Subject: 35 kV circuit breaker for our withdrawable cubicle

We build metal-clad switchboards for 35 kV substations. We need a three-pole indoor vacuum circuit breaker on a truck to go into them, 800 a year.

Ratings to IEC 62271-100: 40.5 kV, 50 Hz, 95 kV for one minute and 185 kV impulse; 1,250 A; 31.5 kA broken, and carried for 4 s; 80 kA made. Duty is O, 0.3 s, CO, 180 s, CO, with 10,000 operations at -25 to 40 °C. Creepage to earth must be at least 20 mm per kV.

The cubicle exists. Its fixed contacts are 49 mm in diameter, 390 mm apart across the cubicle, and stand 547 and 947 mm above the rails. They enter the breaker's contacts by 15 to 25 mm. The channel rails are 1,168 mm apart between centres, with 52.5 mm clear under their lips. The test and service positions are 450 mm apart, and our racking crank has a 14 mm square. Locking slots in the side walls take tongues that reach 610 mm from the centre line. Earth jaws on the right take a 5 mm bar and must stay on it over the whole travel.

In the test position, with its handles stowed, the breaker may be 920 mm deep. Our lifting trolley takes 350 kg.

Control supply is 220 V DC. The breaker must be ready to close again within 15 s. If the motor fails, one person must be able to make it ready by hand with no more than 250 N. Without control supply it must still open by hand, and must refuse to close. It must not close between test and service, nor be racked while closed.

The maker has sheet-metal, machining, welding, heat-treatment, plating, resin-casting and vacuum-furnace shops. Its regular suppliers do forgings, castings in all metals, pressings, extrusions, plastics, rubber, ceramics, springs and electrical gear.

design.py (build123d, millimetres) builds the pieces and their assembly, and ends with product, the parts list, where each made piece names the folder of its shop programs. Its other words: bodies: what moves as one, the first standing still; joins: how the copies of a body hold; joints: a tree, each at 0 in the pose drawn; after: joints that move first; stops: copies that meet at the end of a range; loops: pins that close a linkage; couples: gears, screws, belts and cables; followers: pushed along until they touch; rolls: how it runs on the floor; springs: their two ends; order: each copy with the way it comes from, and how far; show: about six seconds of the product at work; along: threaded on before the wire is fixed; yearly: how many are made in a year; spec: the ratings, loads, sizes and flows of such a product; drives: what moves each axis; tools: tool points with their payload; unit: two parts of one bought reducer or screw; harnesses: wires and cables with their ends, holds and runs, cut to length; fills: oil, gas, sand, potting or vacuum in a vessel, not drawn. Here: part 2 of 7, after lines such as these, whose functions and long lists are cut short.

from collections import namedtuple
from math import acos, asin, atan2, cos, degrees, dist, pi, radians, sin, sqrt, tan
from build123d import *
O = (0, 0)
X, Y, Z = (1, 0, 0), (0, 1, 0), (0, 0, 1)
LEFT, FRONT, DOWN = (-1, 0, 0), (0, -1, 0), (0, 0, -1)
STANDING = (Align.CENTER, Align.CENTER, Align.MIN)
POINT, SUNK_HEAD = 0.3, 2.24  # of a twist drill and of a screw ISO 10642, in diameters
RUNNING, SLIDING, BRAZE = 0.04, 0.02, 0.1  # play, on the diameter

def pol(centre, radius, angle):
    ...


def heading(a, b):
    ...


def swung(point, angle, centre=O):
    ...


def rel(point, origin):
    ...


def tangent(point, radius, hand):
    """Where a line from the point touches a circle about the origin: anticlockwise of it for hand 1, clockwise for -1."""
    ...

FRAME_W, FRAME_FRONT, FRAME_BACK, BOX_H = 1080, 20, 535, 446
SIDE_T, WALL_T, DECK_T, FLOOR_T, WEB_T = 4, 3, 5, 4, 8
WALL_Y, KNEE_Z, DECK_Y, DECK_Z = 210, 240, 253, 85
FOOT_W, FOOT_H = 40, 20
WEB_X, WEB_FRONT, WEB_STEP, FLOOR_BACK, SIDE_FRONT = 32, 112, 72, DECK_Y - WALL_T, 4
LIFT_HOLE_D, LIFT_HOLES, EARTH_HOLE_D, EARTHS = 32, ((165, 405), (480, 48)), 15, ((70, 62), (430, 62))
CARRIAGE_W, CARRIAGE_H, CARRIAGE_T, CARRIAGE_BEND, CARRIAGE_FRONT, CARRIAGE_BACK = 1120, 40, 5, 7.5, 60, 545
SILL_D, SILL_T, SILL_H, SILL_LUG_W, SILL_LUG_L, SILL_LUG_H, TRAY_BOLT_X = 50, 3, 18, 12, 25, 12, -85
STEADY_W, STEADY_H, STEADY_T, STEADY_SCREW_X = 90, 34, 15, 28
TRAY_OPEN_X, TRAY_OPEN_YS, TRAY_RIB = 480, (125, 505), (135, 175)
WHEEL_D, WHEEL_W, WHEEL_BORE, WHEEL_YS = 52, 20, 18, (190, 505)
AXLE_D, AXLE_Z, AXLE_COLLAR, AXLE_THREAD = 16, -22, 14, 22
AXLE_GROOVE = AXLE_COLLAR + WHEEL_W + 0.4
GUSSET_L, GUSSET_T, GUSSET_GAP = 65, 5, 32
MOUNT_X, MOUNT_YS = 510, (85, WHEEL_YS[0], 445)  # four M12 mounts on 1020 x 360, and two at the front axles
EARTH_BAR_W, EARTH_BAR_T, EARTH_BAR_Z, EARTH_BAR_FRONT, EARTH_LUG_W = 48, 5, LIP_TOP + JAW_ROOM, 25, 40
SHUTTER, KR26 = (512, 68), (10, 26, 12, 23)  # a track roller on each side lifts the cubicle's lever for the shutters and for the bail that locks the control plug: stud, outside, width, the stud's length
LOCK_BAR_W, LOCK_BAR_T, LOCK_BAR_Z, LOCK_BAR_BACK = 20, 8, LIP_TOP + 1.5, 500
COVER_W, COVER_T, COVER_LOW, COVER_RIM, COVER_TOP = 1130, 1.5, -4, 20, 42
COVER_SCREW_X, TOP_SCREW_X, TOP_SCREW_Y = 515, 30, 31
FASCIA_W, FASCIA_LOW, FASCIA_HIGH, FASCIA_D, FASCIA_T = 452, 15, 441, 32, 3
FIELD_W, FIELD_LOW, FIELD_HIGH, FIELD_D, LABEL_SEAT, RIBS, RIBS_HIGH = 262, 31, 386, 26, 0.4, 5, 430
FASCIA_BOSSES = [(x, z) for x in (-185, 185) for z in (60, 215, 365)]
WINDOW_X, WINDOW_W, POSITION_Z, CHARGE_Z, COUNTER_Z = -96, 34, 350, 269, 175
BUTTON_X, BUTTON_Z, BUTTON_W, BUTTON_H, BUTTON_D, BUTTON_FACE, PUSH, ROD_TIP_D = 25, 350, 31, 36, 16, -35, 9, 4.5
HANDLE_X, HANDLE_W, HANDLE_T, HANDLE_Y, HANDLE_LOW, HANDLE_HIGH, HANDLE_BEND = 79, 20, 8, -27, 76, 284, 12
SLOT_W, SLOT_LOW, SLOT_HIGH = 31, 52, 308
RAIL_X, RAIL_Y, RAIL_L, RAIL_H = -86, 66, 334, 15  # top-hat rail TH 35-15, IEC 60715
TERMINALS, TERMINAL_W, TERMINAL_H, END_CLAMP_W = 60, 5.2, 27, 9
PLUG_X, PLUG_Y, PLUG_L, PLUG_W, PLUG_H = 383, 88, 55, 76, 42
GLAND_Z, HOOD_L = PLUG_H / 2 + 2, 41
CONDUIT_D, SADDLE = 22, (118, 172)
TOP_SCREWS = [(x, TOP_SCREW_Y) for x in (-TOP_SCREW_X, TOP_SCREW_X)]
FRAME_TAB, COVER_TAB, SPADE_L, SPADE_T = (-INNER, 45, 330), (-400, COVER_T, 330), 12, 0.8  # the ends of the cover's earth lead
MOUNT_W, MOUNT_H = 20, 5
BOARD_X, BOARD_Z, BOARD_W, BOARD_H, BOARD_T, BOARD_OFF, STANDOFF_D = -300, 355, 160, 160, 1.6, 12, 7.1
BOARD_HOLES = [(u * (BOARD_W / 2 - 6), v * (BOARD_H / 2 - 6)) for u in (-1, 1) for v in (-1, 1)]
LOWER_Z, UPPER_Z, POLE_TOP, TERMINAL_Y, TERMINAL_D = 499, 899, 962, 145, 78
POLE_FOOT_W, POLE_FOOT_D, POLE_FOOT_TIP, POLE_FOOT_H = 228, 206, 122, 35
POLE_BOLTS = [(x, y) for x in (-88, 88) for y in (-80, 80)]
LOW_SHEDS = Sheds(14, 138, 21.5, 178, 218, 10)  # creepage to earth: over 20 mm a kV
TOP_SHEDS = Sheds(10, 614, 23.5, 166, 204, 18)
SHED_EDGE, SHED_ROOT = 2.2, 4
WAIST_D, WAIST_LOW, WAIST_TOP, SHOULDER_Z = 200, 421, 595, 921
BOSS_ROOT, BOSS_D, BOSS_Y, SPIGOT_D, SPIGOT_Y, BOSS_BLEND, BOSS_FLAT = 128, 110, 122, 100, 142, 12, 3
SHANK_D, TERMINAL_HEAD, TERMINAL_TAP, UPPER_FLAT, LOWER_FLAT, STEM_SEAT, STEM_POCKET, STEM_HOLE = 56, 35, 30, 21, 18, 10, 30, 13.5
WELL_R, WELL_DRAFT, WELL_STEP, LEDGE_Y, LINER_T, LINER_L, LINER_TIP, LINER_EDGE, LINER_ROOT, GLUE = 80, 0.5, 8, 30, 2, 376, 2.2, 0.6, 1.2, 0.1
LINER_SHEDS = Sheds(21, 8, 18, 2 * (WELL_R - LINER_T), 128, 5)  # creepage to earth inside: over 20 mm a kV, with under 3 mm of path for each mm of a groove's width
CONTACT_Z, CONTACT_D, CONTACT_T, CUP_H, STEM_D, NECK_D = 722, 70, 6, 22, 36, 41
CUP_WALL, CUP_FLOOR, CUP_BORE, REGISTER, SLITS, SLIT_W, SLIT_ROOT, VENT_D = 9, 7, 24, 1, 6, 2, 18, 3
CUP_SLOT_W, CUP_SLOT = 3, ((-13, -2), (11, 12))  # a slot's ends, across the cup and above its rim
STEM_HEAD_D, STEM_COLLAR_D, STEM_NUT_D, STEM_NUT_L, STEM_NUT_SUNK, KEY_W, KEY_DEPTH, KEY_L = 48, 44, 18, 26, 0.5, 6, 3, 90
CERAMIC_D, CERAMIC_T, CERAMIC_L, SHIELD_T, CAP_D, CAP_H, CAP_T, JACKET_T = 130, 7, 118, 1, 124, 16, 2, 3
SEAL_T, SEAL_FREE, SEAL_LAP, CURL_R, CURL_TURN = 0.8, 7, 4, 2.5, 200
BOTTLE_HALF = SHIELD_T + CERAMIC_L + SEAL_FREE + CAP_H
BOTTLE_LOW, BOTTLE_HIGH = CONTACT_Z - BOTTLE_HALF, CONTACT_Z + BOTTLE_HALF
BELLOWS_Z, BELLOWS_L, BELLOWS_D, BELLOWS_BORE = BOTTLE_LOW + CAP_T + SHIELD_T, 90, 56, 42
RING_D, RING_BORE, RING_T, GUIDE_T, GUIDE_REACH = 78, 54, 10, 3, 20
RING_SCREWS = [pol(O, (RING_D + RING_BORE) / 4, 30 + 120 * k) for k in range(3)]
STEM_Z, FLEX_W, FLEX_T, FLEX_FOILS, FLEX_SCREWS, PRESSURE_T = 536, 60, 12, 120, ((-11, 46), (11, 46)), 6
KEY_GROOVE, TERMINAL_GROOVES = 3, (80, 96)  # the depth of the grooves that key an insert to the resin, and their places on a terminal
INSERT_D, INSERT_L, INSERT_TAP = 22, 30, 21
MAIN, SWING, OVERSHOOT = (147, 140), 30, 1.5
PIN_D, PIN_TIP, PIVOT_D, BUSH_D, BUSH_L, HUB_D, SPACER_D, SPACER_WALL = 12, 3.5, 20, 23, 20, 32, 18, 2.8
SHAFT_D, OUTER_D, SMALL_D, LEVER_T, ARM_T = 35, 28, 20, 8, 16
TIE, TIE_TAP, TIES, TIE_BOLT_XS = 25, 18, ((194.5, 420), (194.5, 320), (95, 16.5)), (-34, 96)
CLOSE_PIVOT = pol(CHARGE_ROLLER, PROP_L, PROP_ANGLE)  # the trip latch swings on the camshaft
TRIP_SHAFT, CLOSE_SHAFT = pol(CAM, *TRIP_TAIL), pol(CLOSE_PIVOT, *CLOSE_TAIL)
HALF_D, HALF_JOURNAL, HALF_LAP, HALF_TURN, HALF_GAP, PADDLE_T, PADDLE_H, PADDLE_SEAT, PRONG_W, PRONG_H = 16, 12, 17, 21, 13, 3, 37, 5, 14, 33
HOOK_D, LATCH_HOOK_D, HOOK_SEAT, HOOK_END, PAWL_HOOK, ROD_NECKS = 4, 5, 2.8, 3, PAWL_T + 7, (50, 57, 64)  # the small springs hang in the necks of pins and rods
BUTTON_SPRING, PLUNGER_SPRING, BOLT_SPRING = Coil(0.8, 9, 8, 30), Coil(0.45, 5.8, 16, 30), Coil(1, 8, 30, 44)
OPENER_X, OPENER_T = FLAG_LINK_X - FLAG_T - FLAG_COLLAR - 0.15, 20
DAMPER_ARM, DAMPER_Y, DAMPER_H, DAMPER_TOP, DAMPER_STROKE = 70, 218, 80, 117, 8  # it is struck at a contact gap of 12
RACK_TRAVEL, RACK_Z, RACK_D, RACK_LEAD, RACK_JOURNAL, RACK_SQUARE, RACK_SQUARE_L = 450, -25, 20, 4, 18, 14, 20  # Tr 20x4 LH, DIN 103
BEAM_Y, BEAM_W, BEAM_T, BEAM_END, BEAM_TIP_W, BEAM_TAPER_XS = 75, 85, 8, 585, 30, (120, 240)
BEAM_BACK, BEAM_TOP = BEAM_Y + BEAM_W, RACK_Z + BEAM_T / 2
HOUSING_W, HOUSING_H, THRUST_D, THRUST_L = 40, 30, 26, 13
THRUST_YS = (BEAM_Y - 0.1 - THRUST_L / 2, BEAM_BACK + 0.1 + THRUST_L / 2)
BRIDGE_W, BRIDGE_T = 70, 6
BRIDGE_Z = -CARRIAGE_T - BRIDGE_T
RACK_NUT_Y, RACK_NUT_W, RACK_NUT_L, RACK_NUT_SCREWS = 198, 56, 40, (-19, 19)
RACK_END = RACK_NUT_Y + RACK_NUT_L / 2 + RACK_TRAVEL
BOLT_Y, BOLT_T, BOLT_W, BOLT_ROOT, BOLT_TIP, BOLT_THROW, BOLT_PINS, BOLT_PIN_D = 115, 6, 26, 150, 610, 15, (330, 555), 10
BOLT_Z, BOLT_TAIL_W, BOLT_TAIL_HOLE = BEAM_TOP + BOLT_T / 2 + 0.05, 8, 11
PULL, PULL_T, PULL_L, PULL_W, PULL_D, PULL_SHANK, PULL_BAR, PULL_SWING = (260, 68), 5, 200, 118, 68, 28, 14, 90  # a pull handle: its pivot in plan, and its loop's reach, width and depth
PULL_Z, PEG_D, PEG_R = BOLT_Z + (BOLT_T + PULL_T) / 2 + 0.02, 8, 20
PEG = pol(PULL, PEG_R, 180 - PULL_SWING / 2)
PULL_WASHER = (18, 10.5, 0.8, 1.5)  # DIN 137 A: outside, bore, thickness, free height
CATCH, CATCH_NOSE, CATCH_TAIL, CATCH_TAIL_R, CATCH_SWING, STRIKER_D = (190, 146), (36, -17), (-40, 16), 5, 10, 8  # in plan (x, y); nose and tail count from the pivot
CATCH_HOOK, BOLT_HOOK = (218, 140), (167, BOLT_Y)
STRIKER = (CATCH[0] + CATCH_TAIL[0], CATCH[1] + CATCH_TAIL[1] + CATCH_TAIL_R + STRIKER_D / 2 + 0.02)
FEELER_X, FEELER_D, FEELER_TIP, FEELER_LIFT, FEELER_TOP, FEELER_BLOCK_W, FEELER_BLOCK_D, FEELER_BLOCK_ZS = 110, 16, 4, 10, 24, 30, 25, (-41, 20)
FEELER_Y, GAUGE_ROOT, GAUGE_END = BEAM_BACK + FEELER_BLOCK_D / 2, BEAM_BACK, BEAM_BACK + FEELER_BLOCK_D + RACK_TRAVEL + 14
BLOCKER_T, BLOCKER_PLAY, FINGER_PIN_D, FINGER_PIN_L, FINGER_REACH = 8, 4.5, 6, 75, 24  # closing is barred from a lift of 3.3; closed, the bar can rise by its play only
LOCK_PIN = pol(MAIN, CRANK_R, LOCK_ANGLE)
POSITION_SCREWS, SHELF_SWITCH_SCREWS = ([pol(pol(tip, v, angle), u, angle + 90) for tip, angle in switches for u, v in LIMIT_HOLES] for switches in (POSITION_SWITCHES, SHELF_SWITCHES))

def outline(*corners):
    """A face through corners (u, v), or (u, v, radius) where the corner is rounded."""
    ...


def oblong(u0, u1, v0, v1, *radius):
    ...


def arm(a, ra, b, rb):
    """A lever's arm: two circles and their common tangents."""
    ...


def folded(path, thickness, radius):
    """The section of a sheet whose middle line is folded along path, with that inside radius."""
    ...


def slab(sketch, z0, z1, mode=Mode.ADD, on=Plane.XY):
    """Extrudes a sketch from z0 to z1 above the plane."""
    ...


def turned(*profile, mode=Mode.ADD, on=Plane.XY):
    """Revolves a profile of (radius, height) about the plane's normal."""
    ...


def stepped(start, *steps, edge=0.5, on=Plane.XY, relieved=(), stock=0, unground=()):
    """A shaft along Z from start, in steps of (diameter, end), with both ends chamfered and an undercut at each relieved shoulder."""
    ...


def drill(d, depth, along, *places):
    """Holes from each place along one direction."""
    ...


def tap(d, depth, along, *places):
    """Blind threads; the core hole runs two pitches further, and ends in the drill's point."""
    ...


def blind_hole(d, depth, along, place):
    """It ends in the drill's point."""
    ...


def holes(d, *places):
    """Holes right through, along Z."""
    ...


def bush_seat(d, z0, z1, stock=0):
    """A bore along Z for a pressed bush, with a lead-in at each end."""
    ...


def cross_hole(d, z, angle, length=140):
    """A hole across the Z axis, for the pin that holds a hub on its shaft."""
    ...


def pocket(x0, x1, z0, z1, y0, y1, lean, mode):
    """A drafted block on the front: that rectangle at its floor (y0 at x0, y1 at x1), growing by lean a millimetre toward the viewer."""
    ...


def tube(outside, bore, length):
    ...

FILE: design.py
def make_carriage():
    """An upturned tray under the frame."""
    t, x, back = CARRIAGE_T, CARRIAGE_W / 2 - CARRIAGE_T / 2, CARRIAGE_BACK - CARRIAGE_T / 2
    relief, flat = CARRIAGE_BACK - CARRIAGE_BEND - 2 * t, CARRIAGE_W / 2 - CARRIAGE_BEND - t
    with BuildPart() as p:
        slab(folded([(-x, -CARRIAGE_H), (-x, -t / 2), (x, -t / 2), (x, -CARRIAGE_H)], t, CARRIAGE_BEND), -relief, -CARRIAGE_FRONT, on=Plane.XZ)
        slab(folded([(relief, -t / 2), (back, -t / 2), (back, -CARRIAGE_H)], t, CARRIAGE_BEND), -flat, flat, on=Plane.YZ)
        for hand in (-1, 1):  # the beam's bolts pass in front of the flanges
            slab(oblong(hand * (flat - 2 * t), hand * CARRIAGE_W, 0, BEAM_BACK + 3, 3), -CARRIAGE_H, 0, Mode.SUBTRACT)
        for span in ((-TRAY_OPEN_X, -TRAY_RIB[1]), (-TRAY_RIB[0], TRAY_RIB[0]), (TRAY_RIB[1], TRAY_OPEN_X)):
            slab(oblong(*span, *TRAY_OPEN_YS, 20), -t, 0, Mode.SUBTRACT)
        slab(oblong(FEELER_X - RACK_D / 2 - 2, FEELER_X + RACK_D / 2 + 2, relief, CARRIAGE_BACK), -CARRIAGE_H, 0, Mode.SUBTRACT)  # passes the position rod
        holes(13.5, *[(x, y) for x in (-MOUNT_X, MOUNT_X) for y in MOUNT_YS])
        holes(30, *[(x, TIES[2][0]) for x in TIE_BOLT_XS])
        drill(12.5, CARRIAGE_W, X, *[(-CARRIAGE_W / 2, y, AXLE_Z) for y in WHEEL_YS])
        drill(9, t, FRONT, *[(x, CARRIAGE_BACK, AXLE_Z) for x in (-180, TRAY_BOLT_X, -STEADY_SCREW_X, STEADY_SCREW_X, 180, 250)])
        drill(RACK_D + 2, t, FRONT, (0, CARRIAGE_BACK, RACK_Z))
    return p.part


def make_axle_gusset():
    """Two stand beside each axle, and take its 170 N m from the flange to the mounting bolt."""
    flange, low = CARRIAGE_W / 2 - CARRIAGE_T, 2 - CARRIAGE_H
    with BuildPart() as p:
        slab(outline((flange, low), (flange, -CARRIAGE_T, CARRIAGE_BEND), (flange - GUSSET_L, -CARRIAGE_T), (flange - GUSSET_L, -CARRIAGE_T - 8, 3), (flange - 20, low, 3)), -GUSSET_T / 2, GUSSET_T / 2)
    return p.part


def make_carriage_sill():
    x = CARRIAGE_W / 2 - SILL_T / 2
    with BuildPart() as p:
        slab(folded([(-x, SILL_H), (-x, -SILL_T / 2), (x, -SILL_T / 2), (x, SILL_H)], SILL_T, SILL_T), -SILL_D, 0, on=Plane.XZ)
    return p.part


def make_sill_lug():
    """One at each end of the sill; its bevel leads the truck in between the rails."""
    with BuildPart() as p:
        slab(outline(O, (0, -SILL_LUG_L), (SILL_LUG_W, -SILL_LUG_L, 2), (SILL_LUG_W, -8, 4), (SILL_LUG_W - 4, 0, 2)), -SILL_LUG_H / 2, SILL_LUG_H / 2)
    return p.part


def make_screw_steady():
    """Carries the racking screw's tail while the truck is out of service."""
    with BuildPart() as p:
        slab(outline((-STEADY_W / 2, 0), (STEADY_W / 2, 0), (STEADY_W / 2, STEADY_T, 6), (-STEADY_W / 2, STEADY_T, 6)), -STEADY_H / 2, STEADY_H / 2)
        drill(8, STEADY_T, Y, (-STEADY_SCREW_X, 0, 0), (STEADY_SCREW_X, 0, 0))
        drill(RACK_D + 1, STEADY_T, Y, (0, 0, RACK_Z - AXLE_Z))
    return p.part


def make_earth_bar():
    """Runs between the cubicle's sprung earth jaws over the whole travel, above wheels and rail, so that the frame is earthed first and last. X counts from the side plate."""
    t, front, back, top = EARTH_BAR_T, EARTH_BAR_FRONT, FRAME_BACK, EARTHS[0][1] + 16
    with BuildPart() as p:
        slab(outline((3 * t, front), (EARTH_BAR_W, front, 4), (EARTH_BAR_W, back - 25), (EARTH_BAR_W - 12, back), (3 * t, back)), EARTH_BAR_Z, EARTH_BAR_Z + t)
        for y, _ in EARTHS:
            slab(folded([(t / 2, top), (t / 2, EARTH_BAR_Z + t / 2), (3 * t, EARTH_BAR_Z + t / 2)], t, t), -y - EARTH_LUG_W / 2, EARTH_LUG_W / 2 - y, on=Plane.XZ)
        drill(13, t, X, *[(0, *place) for place in EARTHS])
    return p.part


def make_earthing_lock_bar():
    """The cubicle's earthing switch, as it closes, throws a tongue across this bar's rear end, and the truck can't be racked in.
    Everywhere but in the test position the bar's edge stands before that tongue, and the switch can't be closed."""
    with BuildPart() as p:
        slab(oblong(-LOCK_BAR_W, 0, -RACK_TRAVEL - 10, 0), 0, LOCK_BAR_T)
    return p.part


def make_shutter_stud():
    """The stud of a track roller KR 26; the side plate's face is z = 0."""
    stud, _, width, length = KR26
    with BuildPart() as p:
        stepped(-length, (stud, 0), (17, 0.55), (stud + 3 - RUNNING, width + 0.65), (17, width + 1.2), edge=0.3)
        with BuildSketch(Plane.XY.offset(width + 1.2)):
            RegularPolygon(2.5, 6, major_radius=False)
        extrude(amount=-5, mode=Mode.SUBTRACT)
    return p.part


def make_axle():
    with BuildPart() as p:
        stepped(-AXLE_THREAD, (12, 0), (22, AXLE_COLLAR), (AXLE_D - RUNNING, AXLE_GROOVE), (12, AXLE_GROOVE + 1.35), (AXLE_D - RUNNING, AXLE_GROOVE + 4), edge=1)
    return p.part


def make_wheel():
    r = WHEEL_D / 2
    with BuildPart() as p:
        turned(O, (r, 0, 1), (r, 5), (r - 4, 7), (r - 4, WHEEL_W - 7), (r, WHEEL_W - 5), (r, WHEEL_W, 1), (0, WHEEL_W))
        bush_seat(WHEEL_BORE, 0, WHEEL_W)
    return p.part


# ---------------------------------------------------------------- racking gear
def make_racking_screw():
    """Along Z, which is the depth behind the cover's face."""
    neck = THRUST_YS[0] - THRUST_L / 2 - 1
    with BuildPart() as p:
        stepped(neck - RACK_SQUARE_L, (RACK_JOURNAL - RUNNING, THRUST_YS[1] + THRUST_L / 2), (RACK_D, RACK_END), edge=1.5)
        for k in range(4):
            slab(Rot(Z=90 * k) * oblong(RACK_SQUARE / 2, RACK_D, -RACK_D, RACK_D), neck - RACK_SQUARE_L, neck, Mode.SUBTRACT)
        for y in THRUST_YS:
            cross_hole(5, y, 90)
        slab(oblong(-RACK_D, RACK_D, -RACK_D, RACK_Z - BEAM_TOP + 0.5), BOLT_Y - BOLT_TAIL_HOLE / 2, BOLT_Y + BOLT_TAIL_HOLE / 2, Mode.SUBTRACT)  # the flat for the bolts' tails; -Y is up
    return p.part


def make_racking_nut():
    half = BRIDGE_Z - RACK_Z
    with BuildPart() as p:
        Box(RACK_NUT_W, RACK_NUT_L, 2 * half)
        drill(RACK_D + 0.1, RACK_NUT_L, Y, (0, -RACK_NUT_L / 2, 0))
        holes(8, *[(x, 0) for x in RACK_NUT_SCREWS])
    return p.part


def make_thrust_collar():
    with BuildPart() as p:
        stepped(-THRUST_L / 2, (THRUST_D, THRUST_L / 2))
        holes(RACK_JOURNAL, O)
        cross_hole(5, 0, 90)
    return p.part


def make_screw_housing():
    with BuildPart() as p:
        Box(HOUSING_W, HOUSING_H, BEAM_W, align=STANDING)
        holes(RACK_JOURNAL, O)
        drill(BOLT_TAIL_HOLE, HOUSING_W, X, (-HOUSING_W / 2, RACK_Z - BEAM_TOP - BOLT_T / 2, BOLT_Y - BEAM_Y))
    return p.part


def make_beam_arm():
    """Two of them, welded to the housing, take the screw's thrust to the bolts: the tulips' 2.5 kN, and with 230 MPa the 7.7 kN of the crank on a truck that is held up."""
    with BuildPart() as p:
        slab(outline((HOUSING_W / 2, BEAM_Y), (BEAM_TAPER_XS[0], BEAM_Y), (BEAM_END, BOLT_Y - BEAM_TIP_W / 2, 4), (BEAM_END, BOLT_Y + BEAM_TIP_W / 2, 4), (BEAM_TAPER_XS[1], BEAM_BACK), (HOUSING_W / 2, BEAM_BACK)),
             -BEAM_T / 2, BEAM_T / 2)
        holes(8, CATCH, *[(x, BOLT_Y) for x in BOLT_PINS])
    return p.part


def make_beam_bolt():
    """Its tongue stands in a slot of the cubicle's wall. Unless it is home there, its tail lies over the screw's flat inside the housing, and the screw can't turn."""
    front, back, tongue, lug = BOLT_Y - BOLT_W / 2, BOLT_Y + BOLT_W / 2, BEAM_BACK - 2, PULL[1] - PEG_R
    notch, floor = CATCH[0] + CATCH_NOSE[0] + 0.5, CATCH[1] + swung(CATCH_NOSE, -CATCH_SWING)[1]
    with BuildPart() as p:
        with BuildSketch():
            add(outline((BOLT_ROOT, front, 4), (PULL[0] - 26, front, 8), (PULL[0] - 26, lug, 16), (PULL[0] + 26, lug, 16), (PULL[0] + 26, front, 8), (BEAM_END, front, 4), (BEAM_END + 5, tongue - BOLT_W, 3),
                        (BOLT_TIP, tongue - BOLT_W, 4), (BOLT_TIP, tongue, 4), (BOLT_PINS[1] + 5, tongue, 8), (BOLT_PINS[1] - 35, back, 20),
                        (notch, back), (notch, floor), (CATCH[0] + 12, floor), (CATCH[0] + 12, back), (BOLT_ROOT, back, 4)))
            add(oblong(BOLT_THROW + 0.5, BOLT_ROOT, BOLT_Y - BOLT_TAIL_W / 2, BOLT_Y + BOLT_TAIL_W / 2))
            with Locations(*[(x + BOLT_THROW / 2, BOLT_Y) for x in BOLT_PINS]):
                SlotOverall(BOLT_THROW + BOLT_PIN_D, BOLT_PIN_D + 0.3, mode=Mode.SUBTRACT)
        extrude(amount=BOLT_T / 2, both=True)
        holes(HOOK_D, BOLT_HOOK)
        holes(PEG_D, PULL, PEG)
    return p.part


def make_pull_handle():
    """Stowed, it lies along its bolt. Swung out against the peg, its grip stands 130 before the cover: there the hand draws the bolt inward, and pulls or pushes the truck."""
    half, loop = PULL_SHANK / 2, PULL_L - PULL_D
    with BuildPart() as p:
        with BuildSketch():
            add(outline((0, -half), (PULL_L, -half, 20), (PULL_L, PULL_W - half, 20), (loop, PULL_W - half, 20), (loop, half, 12), (0, half)))
            add(oblong(loop + PULL_BAR, PULL_L - PULL_BAR, PULL_BAR - half, PULL_W - PULL_BAR - half, 8), mode=Mode.SUBTRACT)
            peg_way = Edge.make_three_point_arc(*(swung(rel(PEG, PULL), turn) for turn in (0, PULL_SWING / 2, PULL_SWING)))
            Circle(PEG_R)
            SlotArc(peg_way, PEG_D + 12)
            SlotArc(peg_way, PEG_D + 0.2, mode=Mode.SUBTRACT)
        extrude(amount=PULL_T / 2, both=True)
        holes(BOLT_PIN_D + 0.2, O)
    return p.part


def make_pull_washer():
    """Its friction keeps the handle where it is put."""
    outside, bore, t, height = PULL_WASHER
    with BuildPart() as p:
        turned((outside / 2, 0), (outside / 2, t), (bore / 2, height), (bore / 2, height - t))
    return p.part


def make_bolt_catch():
    """Drops into the bolt's notch as the truck leaves the test position, so that the beam can be freed only there."""
    with BuildPart() as p:
        with BuildSketch():
            add(arm(O, 11, CATCH_TAIL, CATCH_TAIL_R))
            add(outline((0, -10), CATCH_NOSE, (CATCH_NOSE[0] + 3, 3, 4), (0, 10)))
        extrude(amount=BOLT_T / 2, both=True)
        holes(BOLT_PIN_D, O)
        holes(HOOK_D, rel(CATCH_HOOK, CATCH))
    return p.part


def make_beam_pin():
    return post(8, BEAM_T - 0.5, (BOLT_PIN_D - 2 * RUNNING, BOLT_T + 0.3), (18, BOLT_T + 2.8))


def make_bolt_spring():
    return tension_spring(BOLT_SPRING, BOLT_HOOK, CATCH_HOOK)


def make_nut_bridge():
    """Welded under the tray's ribs; it carries the racking nut, the feeler's block and the position switches."""
    sink = SUNK_HEAD * 4
    with BuildPart() as p:
        slab(oblong(5 - TRAY_RIB[1], TRAY_RIB[1] - 5, BEAM_BACK, BEAM_BACK + BRIDGE_W, 4), 0, BRIDGE_T)
        slab(oblong(FEELER_X - FEELER_BLOCK_W / 2 - 0.1, FEELER_X + FEELER_BLOCK_W / 2 + 0.1, BEAM_BACK, BEAM_BACK + FEELER_BLOCK_D), 0, BRIDGE_T, Mode.SUBTRACT)
        slab(arm((OPENER_X - OPENER_T / 2, DAMPER_Y), 13, (OPENER_X - OPENER_T / 2, FLOOR_BACK), 13), 0, BRIDGE_T, Mode.SUBTRACT)
        for x in RACK_NUT_SCREWS:
            turned(O, (4.25, 0), (4.25, BRIDGE_T - sink + 4.25), (sink, BRIDGE_T), (0, BRIDGE_T), mode=Mode.SUBTRACT, on=Plane((x, RACK_NUT_Y)))
        holes(STRIKER_D, *[(hand * STRIKER[0], STRIKER[1]) for hand in (-1, 1)])
        holes(3, *POSITION_SCREWS)
    return p.part


def gauge_notch(y):
    floor, front, rear = FEELER_LIFT - RACK_D / 2 + 0.05, y - FEELER_TIP / 2, y + FEELER_TIP / 2
    return (floor, front), (floor, rear), (floor - RACK_D, rear + RACK_D), (floor - RACK_D, front - RACK_D)


GAUGE_NOTCHES, GAUGE_STOP = (gauge_notch(FEELER_Y), gauge_notch(FEELER_Y + RACK_TRAVEL)), BEAM_BACK + FEELER_BLOCK_D + RACK_TRAVEL + STRIKER_D / 2


def make_position_rod():
    """Guides the beam, and lifts the feeler everywhere but at its two notches. Its cross pin ends the travel. Z is the depth, and -Y is up."""
    with BuildPart() as p:
        stepped(GAUGE_ROOT, (RACK_D, GAUGE_END), edge=2.5)
        for notch in GAUGE_NOTCHES:
            slab(outline(*notch), -RACK_D, RACK_D, Mode.SUBTRACT, Plane.YZ)
        cross_hole(STRIKER_D, GAUGE_STOP, 90)
    return p.part


def make_feeler_block():
    low, high = FEELER_BLOCK_ZS
    with BuildPart() as p:
        slab(oblong(-FEELER_BLOCK_W / 2, FEELER_BLOCK_W / 2, -FEELER_BLOCK_D / 2, FEELER_BLOCK_D / 2), low, high)
        drill(RACK_D + 0.5, FEELER_BLOCK_D, Y, (0, -FEELER_BLOCK_D / 2, RACK_Z + 0.1))
        drill(FEELER_D, high - RACK_Z, DOWN, (0, 0, high))
    return p.part


def make_position_feeler():
    r, tip, foot = FEELER_D / 2 - RUNNING, FEELER_TIP / 2 - RUNNING, RACK_Z + RACK_D / 2 - FEELER_LIFT - 0.03
    with BuildPart() as p:
        turned((0, foot), (tip, foot), (r, foot + r - tip), (r, FEELER_TOP - 0.5), (r - 0.5, FEELER_TOP), (0, FEELER_TOP))
    return p.part


def make_blocking_bar():
    """Stands on the feeler, and slides on main shaft and latch post. Between positions its tip stands before the closing half-shaft's finger, and bars button and coil.
    While the breaker is closed, the lock crank's pin stands at dead centre over the floor of its window, and the feeler can't leave its notch."""
    (y, z), (post_y, post_z), foot = MAIN, CLOSE_PIVOT, FEELER_TOP + 0.02
    corner = swung((CLOSE_SHAFT[0] - FINGER_PIN_D / 2, CLOSE_SHAFT[1] - FINGER_REACH), -HALF_TURN, CLOSE_SHAFT)
    face, crest = CLOSE_SHAFT[0] - FINGER_PIN_D / 2 - 0.5, (corner[0] - 2, corner[1] + 1.5)
    slot, reach, floor = SHAFT_D / 2 + 0.2, swung(LOCK_PIN, -SWING, MAIN), LOCK_PIN[1] - PIN_D / 2 - BLOCKER_PLAY
    with BuildPart() as p:
        with BuildSketch():
            add(outline((FEELER_Y - 8, foot, 2), (FEELER_Y + 8, foot, 2), (y + 27, floor, 30), (y + 27, z + 20, 20), (y + 8, z + 40, 20), (y + 8, post_z + 16, 8), (face, post_z + 16, 1),
                        (face, crest[1] - face + crest[0], 1), (*crest, 1), (post_y - 19, crest[1], 1), (post_y - 19, post_z - 25, 10), (y - 10, post_z - 50, 20), (y - 10, z + 40, 20),
                        (y - 27, z + 20, 20), (reach[0] - 17, reach[1] + 12, 20), (reach[0] - 17, floor - 12, 10), (y - 5, floor - 26, 20)))
            add(outline((y + slot, z + slot + 1, slot - 0.1), (y - slot, z + slot + 1, slot - 0.1), (y - slot, reach[1] + 12, 3), (reach[0] - 8, reach[1] + 7, 3), (reach[0] - 8, floor, 3), (y + slot, floor, 3)), mode=Mode.SUBTRACT)
            with Locations((post_y, post_z - (FEELER_LIFT + 0.5) / 2)):
                SlotOverall(SMALL_D + FEELER_LIFT + 0.5, SMALL_D + 0.3, rotation=90, mode=Mode.SUBTRACT)
        extrude(amount=BLOCKER_T)
    return p.part


# ---------------------------------------------------------------- front and roof
def make_front_cover():
    t, x, low, high = COVER_T, COVER_W / 2 - COVER_T / 2, COVER_LOW + COVER_T / 2, BOX_H + COVER_T / 2
    with BuildPart() as p:
        slab(folded([(COVER_RIM, low), (t / 2, low), (t / 2, high), (COVER_TOP, high)], t, t), 2 * t - x, x - 2 * t, on=Plane.YZ)
        slab(folded([(-x, COVER_RIM), (-x, t / 2), (x, t / 2), (x, COVER_RIM)], t, t), low + 2 * t, high - 2 * t)
        slab(oblong(-165, 165, 24, 422, 8), -t, 0, Mode.SUBTRACT, Plane.XZ)
        drill(6.6, t, Y, *[(x, 0, FOOT_H / 2) for x in (-COVER_SCREW_X, COVER_SCREW_X)])
        drill(4.8, t, Y, *[(x, 0, z) for x, z in FASCIA_BOSSES])
        drill(7, t, Z, *[(*screw, BOX_H) for screw in TOP_SCREWS])
    return p.part


def fascia_body(wall):
    """The fascia's outer form, or with a wall the room inside it: two rails, falling wings, a ribbed brow and the sunk control field."""
    half, field, face = FASCIA_W / 2, FIELD_W / 2, wall - FASCIA_D
    with BuildPart() as p:
        extrude(Plane.XZ * oblong(wall - half, half - wall, FASCIA_LOW + wall, FASCIA_HIGH - wall, 6 - wall), amount=-face, taper=2)
        for low, high, sunk in ((FIELD_LOW, FIELD_HIGH + 10, 1), (FIELD_HIGH, RIBS_HIGH, 2.5)):
            pocket(field + 2 - wall, half + 1, low - wall, high + wall, face + sunk, face + sunk + 8, 0.1, Mode.SUBTRACT)
            pocket(-half - 1, wall - field - 2, low - wall, high + wall, face + sunk + 8, face + sunk, 0.1, Mode.SUBTRACT)
        pocket(2 - field - wall, field - 2 + wall, FIELD_LOW + 1 - wall, FIELD_HIGH - 2 + wall, wall - FIELD_D, wall - FIELD_D, 0.3, Mode.SUBTRACT)
    return p.part


RIB_ZS = [FIELD_HIGH + (k + 0.5) * (RIBS_HIGH - FIELD_HIGH) / RIBS for k in range(RIBS)]


def fascia_room():
    with BuildPart() as p:
        add(fascia_body(FASCIA_T))
        for z in RIB_ZS:  # the ribs are hollow behind
            slab(outline((FASCIA_T - FASCIA_D, z - 1.8), (-FASCIA_D, z - 0.9), (-FASCIA_D, z + 0.9), (FASCIA_T - FASCIA_D, z + 1.8)), FASCIA_T - FIELD_W / 2, FIELD_W / 2 - FASCIA_T, on=Plane.YZ)
    return p.part


def make_fascia():
    windows = ((POSITION_Z, 22), (CHARGE_Z, 22), (COUNTER_Z, 12))
    with BuildPart() as p:
        add(fascia_body(0))
        add(fascia_room(), mode=Mode.SUBTRACT)
        for x, z in FASCIA_BOSSES:
            turned((1.8, 0), (4.2, 0), (4.45, 24.5), (0, 24.5), (0, 22.5), (1.55, 22.5), on=Plane((x, 0, z), z_dir=FRONT))
            fillet(p.edges(Select.NEW), 1)
        for z in RIB_ZS:
            slab(outline((-FASCIA_D, z - 3.6), (-FASCIA_D - 3, z - 2.8), (-FASCIA_D - 3, z + 2.8), (-FASCIA_D, z + 3.6)), -FIELD_W / 2, FIELD_W / 2, on=Plane.YZ)
        low, high = FIELD_LOW + 3, FIELD_HIGH - 4
        seats = [(WINDOW_X - 21, WINDOW_X + 21, *zs) for zs in ((low, 160), (188, 250), (288, 332), (368, high))]
        for seat in (*seats, (-47, 40, low, 155), (-47, 40, 158, high), (43, 109, low, high)):  # seats for labels and the rating plate
            pocket(*seat, LABEL_SEAT - FIELD_D, LABEL_SEAT - FIELD_D, 0.1, Mode.SUBTRACT)
        with BuildSketch(Plane.XZ.offset(FIELD_D)):
            for z, height in windows:
                with Locations((WINDOW_X, z)):
                    RectangleRounded(WINDOW_W, height, 2)
            with Locations((-BUTTON_X, BUTTON_Z), (BUTTON_X, BUTTON_Z)):
                RectangleRounded(BUTTON_W + 2, BUTTON_H + 2, 2.5)
            with Locations((HANDLE_X, (SLOT_LOW + SLOT_HIGH) / 2)):
                SlotOverall(SLOT_HIGH - SLOT_LOW, SLOT_W, rotation=90)
        extrude(amount=-FASCIA_T, mode=Mode.SUBTRACT)
    return p.part


def make_window_pane():
    with BuildPart() as p:
        slab(oblong(-24, 24, COUNTER_Z - 15, POSITION_Z + 20, 3), 0, 1)
    return p.part


def button_room():
    with BuildPart() as p:
        with BuildSketch(Plane.XY.offset(BUTTON_D)):
            RectangleRounded(BUTTON_W - 4, BUTTON_H - 4, 1)
        extrude(amount=2 - BUTTON_D, taper=1)
        fillet(p.edges().group_by(Axis.Z)[0], 0.6)
    return p.part


def make_button():
    """A hollow cap, its face on z = 0, with a socket for the push rod's knurled tip."""
    socket = ROD_TIP_D / 2 - 0.03
    with BuildPart() as p:
        with BuildSketch(Plane.XY.offset(BUTTON_D)):
            RectangleRounded(BUTTON_W, BUTTON_H, 2.5)
        extrude(amount=-BUTTON_D, taper=1)
        fillet(p.edges().group_by(Axis.Z)[0], 1)
        add(button_room(), mode=Mode.SUBTRACT)
        turned((socket - 0.2, 2), (4.45, 2), (4.3, BUTTON_D - 2), (socket, BUTTON_D - 2), (socket, BUTTON_D - 10))
    return p.part


def make_rail():
    with BuildPart() as p:
        slab(folded([(-17.5, RAIL_H - 0.75), (-12.75, RAIL_H - 0.75), (-12.75, 0.75), (12.75, 0.75), (12.75, RAIL_H - 0.75), (17.5, RAIL_H - 0.75)], 1.5, 0.8), -RAIL_L / 2, RAIL_L / 2, on=Plane.YZ)
        with BuildSketch():
            with GridLocations(25, 0, 13, 1):
                SlotOverall(15, 5.3)
        extrude(amount=1.5, mode=Mode.SUBTRACT)
    return p.part


def rail_block(height):
    """The section of a block whose foot hooks under both lips of the top-hat rail."""
    half = [(17.6, 0), (17.6, -1.6), (16, -1.6), (17.6, -4), (21, -4), (21, height - 8), (14, height - 6), (13, height)]
    return outline(*half, *[(-u, v) for u, v in half[::-1]])


def make_terminal_strip():
    length = TERMINALS * TERMINAL_W
    ways = [(k + 0.5) * TERMINAL_W - length / 2 for k in range(TERMINALS)]
    with BuildPart() as p:
        slab(rail_block(TERMINAL_H), -length / 2, length / 2, on=Plane.YZ)
        with Locations(*[(x, y, z) for x in ways for y, z in ((-21, 14), (21, 14), (21, 4))]):
            Box(3.6, 14, 5, mode=Mode.SUBTRACT)
        with Locations(*[(x, 0, TERMINAL_H) for x in ways]):
            Box(3.8, 20, 6, mode=Mode.SUBTRACT)
    return p.part


def make_end_clamp():
    with BuildPart() as p:
        slab(rail_block(TERMINAL_H), -END_CLAMP_W / 2, END_CLAMP_W / 2, on=Plane.YZ)
        drill(5, 8, DOWN, (0, 0, TERMINAL_H))
    return p.part


def make_control_plug():
    """The hood lies on its side, its gland toward -X."""
    with BuildPart() as p:
        slab(oblong(-PLUG_W / 2, PLUG_W / 2, 0, PLUG_H, 6), 0, PLUG_L, on=Plane.YZ)
        slab(outline((PLUG_L / 2, PLUG_H), (PLUG_L, PLUG_H - 7), (PLUG_L, PLUG_H)), -PLUG_W, PLUG_W, Mode.SUBTRACT, Plane.XZ)
        slab(oblong(4 - PLUG_W / 2, PLUG_W / 2 - 4, 4, PLUG_H - 11, 3), PLUG_L - 10, PLUG_L, Mode.SUBTRACT, Plane.YZ)
        with Locations((12, 0, PLUG_H / 2)):
            Cylinder(3, PLUG_W + 10, rotation=(90, 0, 0))
        slab(oblong(4 - PLUG_W / 2, PLUG_W / 2 - 4, 4, PLUG_H - 8, 3), 10, HOOD_L, Mode.SUBTRACT, Plane.YZ)
        drill(25, 10, X, (0, 0, GLAND_Z))
    return p.part


def make_plug_gland():
    with BuildPart() as p:
        turned((9.5, -10), (12.5, -10), (12.5, 0), (17.5, 0), (17.5, 6), (14.5, 8), (13.5, 20), (CONDUIT_D / 2 + 0.5, 20), (CONDUIT_D / 2 + 0.5, 2), (9.5, 2))
    return p.part


def make_conduit_saddle():
    r = CONDUIT_D / 2 + 0.5
    with BuildPart() as p:
        slab(folded([(-29, 0.5), (-r, 0.5), (-r, CONDUIT_D + 0.5), (r, CONDUIT_D + 0.5), (r, 0.5), (29, 0.5)], 1, 4), -7, 7, on=Plane.YZ)
        holes(5.5, (0, -22), (0, 22))
    return p.part


def grommet(hole, wall, bore):
    """The wall lies on z = 0; a membrane on the far side closes in to the bore."""
    r, top = hole / 2, wall + 2
    with BuildPart() as p:
        turned((r - 3, -2.5), (r - 0.5, -2.5), (r + 1.2, -1), (r + 1.2, 0), (r, 0), (r, wall), (r + 3, wall), (r + 3, top, 1), (bore / 2, top), (bore / 2, wall), (r - 3, wall))
    return p.part


def make_tie_mount():
    """The bundle lies along X, and its tie passes under the bridge."""
    with BuildPart() as p:
        slab(oblong(-MOUNT_W / 2, MOUNT_W / 2, -MOUNT_W / 2, MOUNT_W / 2, 2), 0, 2)
        Box(9, 6, MOUNT_H, align=STANDING)
        slab(oblong(-2.5, 2.5, -3, 3), 2, MOUNT_H - 1.2, Mode.SUBTRACT)
    return p.part


def make_control_board():
    """Anti-pump relay, economiser, fuses and surge suppressors."""
    with BuildPart() as p:
        Box(BOARD_W, BOARD_H, BOARD_T, align=STANDING)
        holes(4.3, *BOARD_HOLES)
    return p.part


def make_board_spacer():
    return tube(STANDOFF_D, 4, WALL_T + BOARD_OFF)


def make_earth_tab():
    """Its foot lies on z = 0, and its blade of 6.3 x 0.8 rises toward +Y at 45 degrees."""
    root = (0, SPADE_T / 2)
    with BuildPart() as p:
        slab(folded([(-SPADE_L, SPADE_T / 2), root, pol(root, SPADE_L, 45)], SPADE_T, SPADE_T), -3.15, 3.15, on=Plane.YZ)
    return p.part

# ---------------------------------------------------------------- pole
def sheds(count, first, pitch, core, tip, flank):
    """The corners of a row of sheds, from below: round tips, sloping flanks, filleted roots."""
    apex = tip / 2 + SHED_EDGE / sin(radians(flank)) - SHED_EDGE
    root = (apex - core / 2) * tan(radians(flank))
    return [corner for z in (first + k * pitch for k in range(count)) for corner in ((core / 2, z - root, SHED_ROOT), (apex, z, SHED_EDGE), (core / 2, z + root, SHED_ROOT))]


def key_groove(r, at, floor=2 * KEY_GROOVE):
    """The corners of a groove in an insert, all rounded against partial discharge."""
    return [(r, at - floor / 2 - KEY_GROOVE, 2), (r - KEY_GROOVE, at - floor / 2, 2), (r - KEY_GROOVE, at + floor / 2, 2), (r, at + floor / 2 + KEY_GROOVE, 2)]


def terminal_bar(start, edge, flat, flat_to):
    """A terminal before drilling: along +Y from start to its face, with a flat underneath. Its grooves take the tulip's pull as the breaker is drawn out."""
    r, face = SHANK_D / 2, TERMINAL_D / 2
    with BuildPart() as p:
        turned((0, start), (r, start, edge), *(corner for y in TERMINAL_GROOVES for corner in key_groove(r, y)),
               (r, TERMINAL_Y - TERMINAL_HEAD, 4), (face, TERMINAL_Y - TERMINAL_HEAD, 5), (face, TERMINAL_Y, 1), (0, TERMINAL_Y), on=Plane(O, x_dir=Z, z_dir=Y))
        slab(oblong(-r, r, start, flat_to), -r, -flat, Mode.SUBTRACT)
    return p.part


UPPER_BAR, LOWER_BAR = (-34, 8, UPPER_FLAT, TERMINAL_GROOVES[0]), (LEDGE_Y, 2, LOWER_FLAT, TERMINAL_GROOVES[0])  # the upper flat leaves 14 of resin over the interrupter
INSERT_PROFILE = ((0, 0), (INSERT_D / 2, 0), (INSERT_D / 2, 10), (INSERT_D / 2 - 2, 12), (INSERT_D / 2 - 2, 16), (INSERT_D / 2, 18), (INSERT_D / 2, INSERT_L, 3), (0, INSERT_L))


def well_core():
    """The mould's core, which draws straight down: it seals on the guide ring and on the lower terminal's end and flat, and the resin stands solid over that terminal.
    Its step forms the liner's seat."""
    lean, roof, ledge, seat = tan(radians(WELL_DRAFT)), BOTTLE_LOW - RING_T, LOWER_Z - LOWER_FLAT, DECK_Z + LINER_L
    wall = WELL_R - lean * LINER_L
    with BuildPart() as p:
        turned((0, DECK_Z), (WELL_R, DECK_Z), (wall, seat), (wall - WELL_STEP, seat, SHED_ROOT), (wall - WELL_STEP - lean * (roof - seat), roof, 10), (0, roof))
        slab(outline((LEDGE_Y, ledge), (WELL_R, ledge), (WELL_R, roof), (LEDGE_Y - 0.5, roof), (LEDGE_Y, LOWER_Z + SHANK_D / 2)), -WELL_R, WELL_R, Mode.SUBTRACT, Plane.YZ)
    return p.part


def make_pole_body():
    """Epoxy, gelated round the interrupter and both terminals; the mould parts on x = 0. Heights as in the frame."""
    w, d, foot_top, dome = POLE_FOOT_W / 2, POLE_FOOT_D / 2, DECK_Z + POLE_FOOT_H, POLE_TOP - UPPER_Z + BOSS_FLAT
    jacket, rim = CERAMIC_D / 2 + JACKET_T, (BOSS_D / 2, BOSS_Y)
    taper = heading(O, tangent(rim, dome, -1))  # the upper boss runs smoothly out of the dome
    spigot = ((*rim, 2), (SPIGOT_D / 2, BOSS_Y), (SPIGOT_D / 2, SPIGOT_Y, 3), (0, SPIGOT_Y))
    with BuildPart() as p:
        slab(outline((0, -POLE_FOOT_TIP, 20), (w, -d, 14), (w, d, 14), (0, POLE_FOOT_TIP, 20), (-w, d, 14), (-w, -d, 14)), DECK_Z, foot_top)
        fillet(p.edges().group_by(Axis.Z)[-1], 5)
        turned((0, foot_top), (LOW_SHEDS.core / 2 + 6, foot_top), (LOW_SHEDS.core / 2, foot_top + 6, 6), *sheds(*LOW_SHEDS)[:-1],
               (WAIST_D / 2, WAIST_LOW, SHED_ROOT), (WAIST_D / 2, WAIST_TOP, 6), (TOP_SHEDS.core / 2, WAIST_TOP + 2, SHED_ROOT), *sheds(*TOP_SHEDS),
               (TOP_SHEDS.core / 2 - 1, SHOULDER_Z - 2, 18), (0, SHOULDER_Z + 6), on=Plane(O, x_dir=FRONT, z_dir=Z))
        turned(O, (BOSS_ROOT / 2, 0), *spigot, on=Plane((0, 0, LOWER_Z), x_dir=DOWN, z_dir=Y))
        fillet(p.edges(Select.NEW), BOSS_BLEND)
        turned((0, -dome), (dome * tan(radians(45 + taper / 2)), -dome, dome), *spigot, on=Plane((0, 0, UPPER_Z), x_dir=Z, z_dir=Y))
        fillet(p.edges(Select.NEW), SHED_ROOT)
        slab(oblong(-dome, dome, -WAIST_D, WAIST_D), dome - BOSS_FLAT, dome + 1, Mode.SUBTRACT, Plane((0, 0, UPPER_Z), x_dir=X, z_dir=(0, *pol(O, 1, 90 - taper))))  # a flat runs along its top
        # the rod's well, and the room of what is cast in
        add(well_core(), mode=Mode.SUBTRACT)
        turned((0, BOTTLE_LOW - RING_T), (RING_D / 2, BOTTLE_LOW - RING_T), (RING_D / 2, BOTTLE_LOW), (jacket, BOTTLE_LOW), (jacket, BOTTLE_HIGH),
               (STEM_HEAD_D / 2, BOTTLE_HIGH), (STEM_HEAD_D / 2, UPPER_Z - UPPER_FLAT), (0, UPPER_Z - UPPER_FLAT), mode=Mode.SUBTRACT)
        for z, bar in ((LOWER_Z, terminal_bar(*LOWER_BAR)), (UPPER_Z, terminal_bar(*UPPER_BAR))):
            with Locations((0, 0, z)):
                add(bar, mode=Mode.SUBTRACT)
        for x, y in POLE_BOLTS:
            turned(*INSERT_PROFILE, mode=Mode.SUBTRACT, on=Plane((x, y, DECK_Z)))
    return p.part


def make_well_liner():
    """One half of the sheds in the rod's well. Both halves are blasted, wetted with resin and wedged into the well's taper under vacuum, so that no air stays in bed or seams.
    Heights count from the deck."""
    count, first, pitch, core, tip, flank = LINER_SHEDS
    lean, bore, wall, crest = tan(radians(WELL_DRAFT)), core / 2, WELL_R - GLUE / 2, LINER_TIP / 2
    root = crest + (bore - tip / 2) * tan(radians(flank))
    half = ((bore, root + LINER_ROOT), (bore - LINER_ROOT, root), (tip / 2 + LINER_EDGE, crest), (tip / 2, crest - LINER_EDGE))
    row = [(r, first + k * pitch + way * rise) for k in range(count) for way in (-1, 1) for r, rise in half[::-way]]
    with BuildPart() as p:
        turned(*[(r - lean * z, z) for r, z in ((wall, 0), (bore, 0), *row, (bore, LINER_L), (wall, LINER_L))])
        split(bisect_by=Plane.YZ.offset(GLUE / 4))
    return p.part


def make_foot_insert():
    """Waisted against pulling out of the resin, and knurled against turning."""
    with BuildPart() as p:
        turned(*INSERT_PROFILE)
        tap(12, INSERT_TAP, Z, O)
    return p.part


def make_upper_terminal():
    with BuildPart() as p:
        add(terminal_bar(*UPPER_BAR))
        tap(16, TERMINAL_TAP, FRONT, (0, TERMINAL_Y, 0))  # terminal face of 78 with M16, 30 deep
        holes(STEM_HOLE, O)
        drill(STEM_POCKET, SHANK_D, Z, (0, 0, STEM_SEAT))
    return p.part


def make_lower_terminal():
    with BuildPart() as p:
        add(terminal_bar(*LOWER_BAR))
        tap(16, TERMINAL_TAP, FRONT, (0, TERMINAL_Y, 0))
        tap(8, 20, Z, *[(x, y, -LOWER_FLAT) for x, y in FLEX_SCREWS])
    return p.part


def make_silicone_jacket():
    r, cap, seal, end = CERAMIC_D / 2, CAP_D / 2, (CAP_D + BRAZE) / 2 + SEAL_T, SHIELD_T + CERAMIC_L
    half = [(r + JACKET_T, BOTTLE_HALF), (cap, BOTTLE_HALF), (cap, end + SEAL_FREE + SEAL_LAP), (seal, end + SEAL_FREE + SEAL_LAP), (seal, end), (r, end)]
    with BuildPart() as p:
        turned(*half, *[(u, -z) for u, z in half[::-1]])
    return p.part


def make_ceramic():
    outer, inner = CERAMIC_D / 2, CERAMIC_D / 2 - CERAMIC_T
    with BuildPart() as p:
        turned((inner, 0), (outer, 0), (outer, CERAMIC_L), (inner, CERAMIC_L))
        chamfer(p.edges().filter_by(GeomType.CIRCLE), 0.8)
    return p.part


# The drawn and spun cups: the middle line of the sheet in (radius, height), its thickness, the inside radius and the way of the curl
END_CAP = ([(NECK_D / 2, CAP_T / 2), ((CAP_D - CAP_T) / 2, CAP_T / 2), ((CAP_D - CAP_T) / 2, CAP_H)], CAP_T, 6)
SEAL_R = (CAP_D + BRAZE + SEAL_T) / 2
SEAL_RING = ([(CERAMIC_D / 2 - CERAMIC_T, SEAL_T / 2), (SEAL_R, SEAL_T / 2), (SEAL_R, SEAL_FREE + SEAL_LAP)], SEAL_T, 2 * SEAL_T)
END_SHIELD = ([(NECK_D / 2, SHIELD_T / 2), (51, SHIELD_T / 2), (51, 28)], SHIELD_T, 4, 1)
VAPOUR_SHIELD = ([(CERAMIC_D / 2, SHIELD_T / 2), (52.5, SHIELD_T / 2), (52.5, 65)], SHIELD_T, 4, 1)
BELLOWS_SHIELD = ([(STEM_D / 2, SHIELD_T / 2), (32, SHIELD_T / 2), (32, 36)], SHIELD_T, 3, -1)


def drawn(path, thickness, radius, curl=0):
    """A cup of sheet. With curl 1 or -1 its rim is rolled in or out, so that no cut edge stands in the field."""
    with BuildPart() as p:
        revolve(Plane.XZ * folded(path, thickness, radius), Axis.Z)
        if curl:
            start = heading(*path[-2:]) - 90 * curl
            inner, outer = ([pol(pol(path[-1], -CURL_R, start), CURL_R + u, start + curl * turn) for turn in (0, CURL_TURN / 2, CURL_TURN)] for u in (-thickness / 2, thickness / 2))
            with BuildSketch(Plane.XZ):
                with BuildLine():
                    ThreePointArc(*inner)
                    Line(inner[2], outer[2])
                    ThreePointArc(*outer[::-1])
                    Line(outer[0], inner[0])
                make_face()
            revolve(axis=Axis.Z)
    return p.part


def make_seal_ring():
    """Of Kovar, which shrinks as the ceramic does; its free wall takes up the end cap's greater shrinkage."""
    return drawn(*SEAL_RING)


def make_end_cap():
    return drawn(*END_CAP)


def make_end_shield():
    return drawn(*END_SHIELD)


def make_vapour_shield():
    """One of two halves, whose flanges are brazed back to back between the ceramics."""
    return drawn(*VAPOUR_SHIELD)


def make_bellows_shield():
    return drawn(*BELLOWS_SHIELD)


def make_bellows():
    return tube(BELLOWS_D, BELLOWS_BORE, BELLOWS_L)


def make_contact():
    r, register = CONTACT_D / 2, (CONTACT_D - BRAZE) / 2 - CUP_WALL
    with BuildPart() as p:
        turned(O, (r, 0, 2), (r, CONTACT_T), (register, CONTACT_T), (register, CONTACT_T + REGISTER), (0, CONTACT_T + REGISTER))
        with BuildSketch():
            with PolarLocations(r, SLITS):  # slits against eddy currents
                SlotCenterToCenter(2 * (r - SLIT_ROOT), SLIT_W)
        extrude(amount=CONTACT_T + REGISTER, mode=Mode.SUBTRACT)
    return p.part


def cup_blank():
    r, floor = CONTACT_D / 2, CUP_H - CUP_FLOOR
    with BuildPart() as p:
        turned((r - CUP_WALL, 0), (r, 0), (r, CUP_H, 4), (CUP_BORE / 2, CUP_H), (CUP_BORE / 2, floor), (r - CUP_WALL, floor, 1))
    return p.part


def make_contact_cup():
    """Its slanting slots turn the current round the axis; the field keeps the arc diffuse."""
    with BuildPart() as p:
        add(cup_blank())
        for k in range(SLITS):
            slab(arm(CUP_SLOT[0], CUP_SLOT_W / 2, CUP_SLOT[1], CUP_SLOT_W / 2), 0, CONTACT_D, Mode.SUBTRACT, Plane.YZ.rotated((0, 0, k * 360 / SLITS)))
    return p.part


def make_contact_support():
    """Takes the contact force past the slotted cup; being stainless, it carries next to no current."""
    length, foot = CUP_H - CUP_FLOOR, (CUP_BORE - BRAZE) / 2
    with BuildPart() as p:
        turned((8, 0), (15, 0), (15, 2), (foot, 2, 1), (foot, length - 0.3), (foot - 0.3, length), (8, length))
        cross_hole(VENT_D, length / 2, 0)  # lets its bore be pumped out
    return p.part


def make_fixed_stem():
    """Heights count from the contact faces."""
    back, top = CONTACT_T + CUP_H, UPPER_Z - UPPER_FLAT - CONTACT_Z
    with BuildPart() as p:
        stepped(back - CUP_FLOOR + REGISTER, (CUP_BORE - BRAZE, back), (STEM_D, BOTTLE_HALF - 8), (NECK_D - BRAZE, BOTTLE_HALF), (STEM_HEAD_D, top))
        blind_hole(STEM_NUT_D, STEM_NUT_SUNK + STEM_NUT_L, DOWN, (0, 0, top))
    return p.part


STEM_COLLAR = BELLOWS_Z + BELLOWS_L + SHIELD_T - STEM_Z


def make_moving_stem():
    back = CONTACT_Z - CONTACT_T - CUP_H - STEM_Z
    with BuildPart() as p:
        stepped(0, (STEM_D - BRAZE, STEM_COLLAR), (STEM_COLLAR_D, back), (CUP_BORE - BRAZE, back + CUP_FLOOR - REGISTER))
        blind_hole(STEM_NUT_D, STEM_NUT_SUNK + STEM_NUT_L, Z, O)
        for hand in (-1, 1):  # keyways: the bellows must not be twisted
            slab(arm(O, KEY_W / 2, (0, KEY_L), KEY_W / 2), hand * (STEM_D / 2 - KEY_DEPTH), hand * STEM_D, Mode.SUBTRACT, Plane.YZ)
    return p.part


def make_stem_nut():
    """Brazed into a stem, whose copper leaves the furnace too soft for a thread."""
    with BuildPart() as p:
        stepped(0, (STEM_NUT_D - BRAZE, STEM_NUT_L), edge=0.3)
        holes(12, O)
    return p.part


def make_guide_ring():
    with BuildPart() as p:
        Cylinder(RING_D / 2, RING_T, align=STANDING)
        holes(RING_BORE, O)
        holes(4, *RING_SCREWS)
    return p.part


def make_stem_guide():
    """Centred in the end cap, whose face is z = 0. Its two keys run in the stem's keyways, and hold the stem with 16 MPa while the rod is tightened to 45 N m."""
    bore, neck, low, key = STEM_D / 2 + 0.05, NECK_D / 2 - 0.1, -RING_T - GUIDE_T, KEY_W / 2 - 0.1
    with BuildPart() as p:
        turned((bore + 0.3, low), (RING_D / 2, low), (RING_D / 2, -RING_T), (neck + 0.1, -RING_T, 1), (neck - 0.3, GUIDE_REACH), (bore, GUIDE_REACH))
        for hand in (-1, 1):
            extrude(Plane.XY.offset(GUIDE_REACH) * oblong(hand * (bore - KEY_DEPTH + 0.3), hand * (bore + 1.5), -key, key), amount=low - GUIDE_REACH, dir=Z, taper=0.55)
        extrude(Plane.XY.offset(-RING_T) * oblong(-RING_D, RING_D, LEDGE_Y - 2, RING_D), amount=GUIDE_T, dir=DOWN, mode=Mode.SUBTRACT)
        holes(4.5, *RING_SCREWS)
    return p.part


FLEX_DROP = STEM_Z - LOWER_Z + LOWER_FLAT
FLEX_PATH = [(20, -FLEX_T / 2), (-42, -FLEX_T / 2), (-42, -FLEX_DROP - FLEX_T / 2), (58, -FLEX_DROP - FLEX_T / 2)]
FLEX_EYE, FLEX_WINDOW, FLEX_CORNER = 13, 22, 8


def make_flexible_link():
    """A laminated connector: loose copper foils, press-welded at both ends, and bent to a loop that follows the stem with a few newtons. Heights count from the end of the moving stem."""
    with BuildPart() as p:
        slab(folded(FLEX_PATH, FLEX_T, (FLEX_DROP - FLEX_T) / 2), -FLEX_W / 2, FLEX_W / 2, on=Plane.YZ)
        chamfer(p.edges().filter_by(Axis.Z).group_by(Axis.Y)[-1], FLEX_CORNER)
        drill(FLEX_EYE, FLEX_T, DOWN, O)
        drill(FLEX_WINDOW, FLEX_T, DOWN, (0, 0, -FLEX_DROP))
        drill(9, FLEX_T, DOWN, *[(x, y, -FLEX_DROP) for x, y in FLEX_SCREWS])
    return p.part
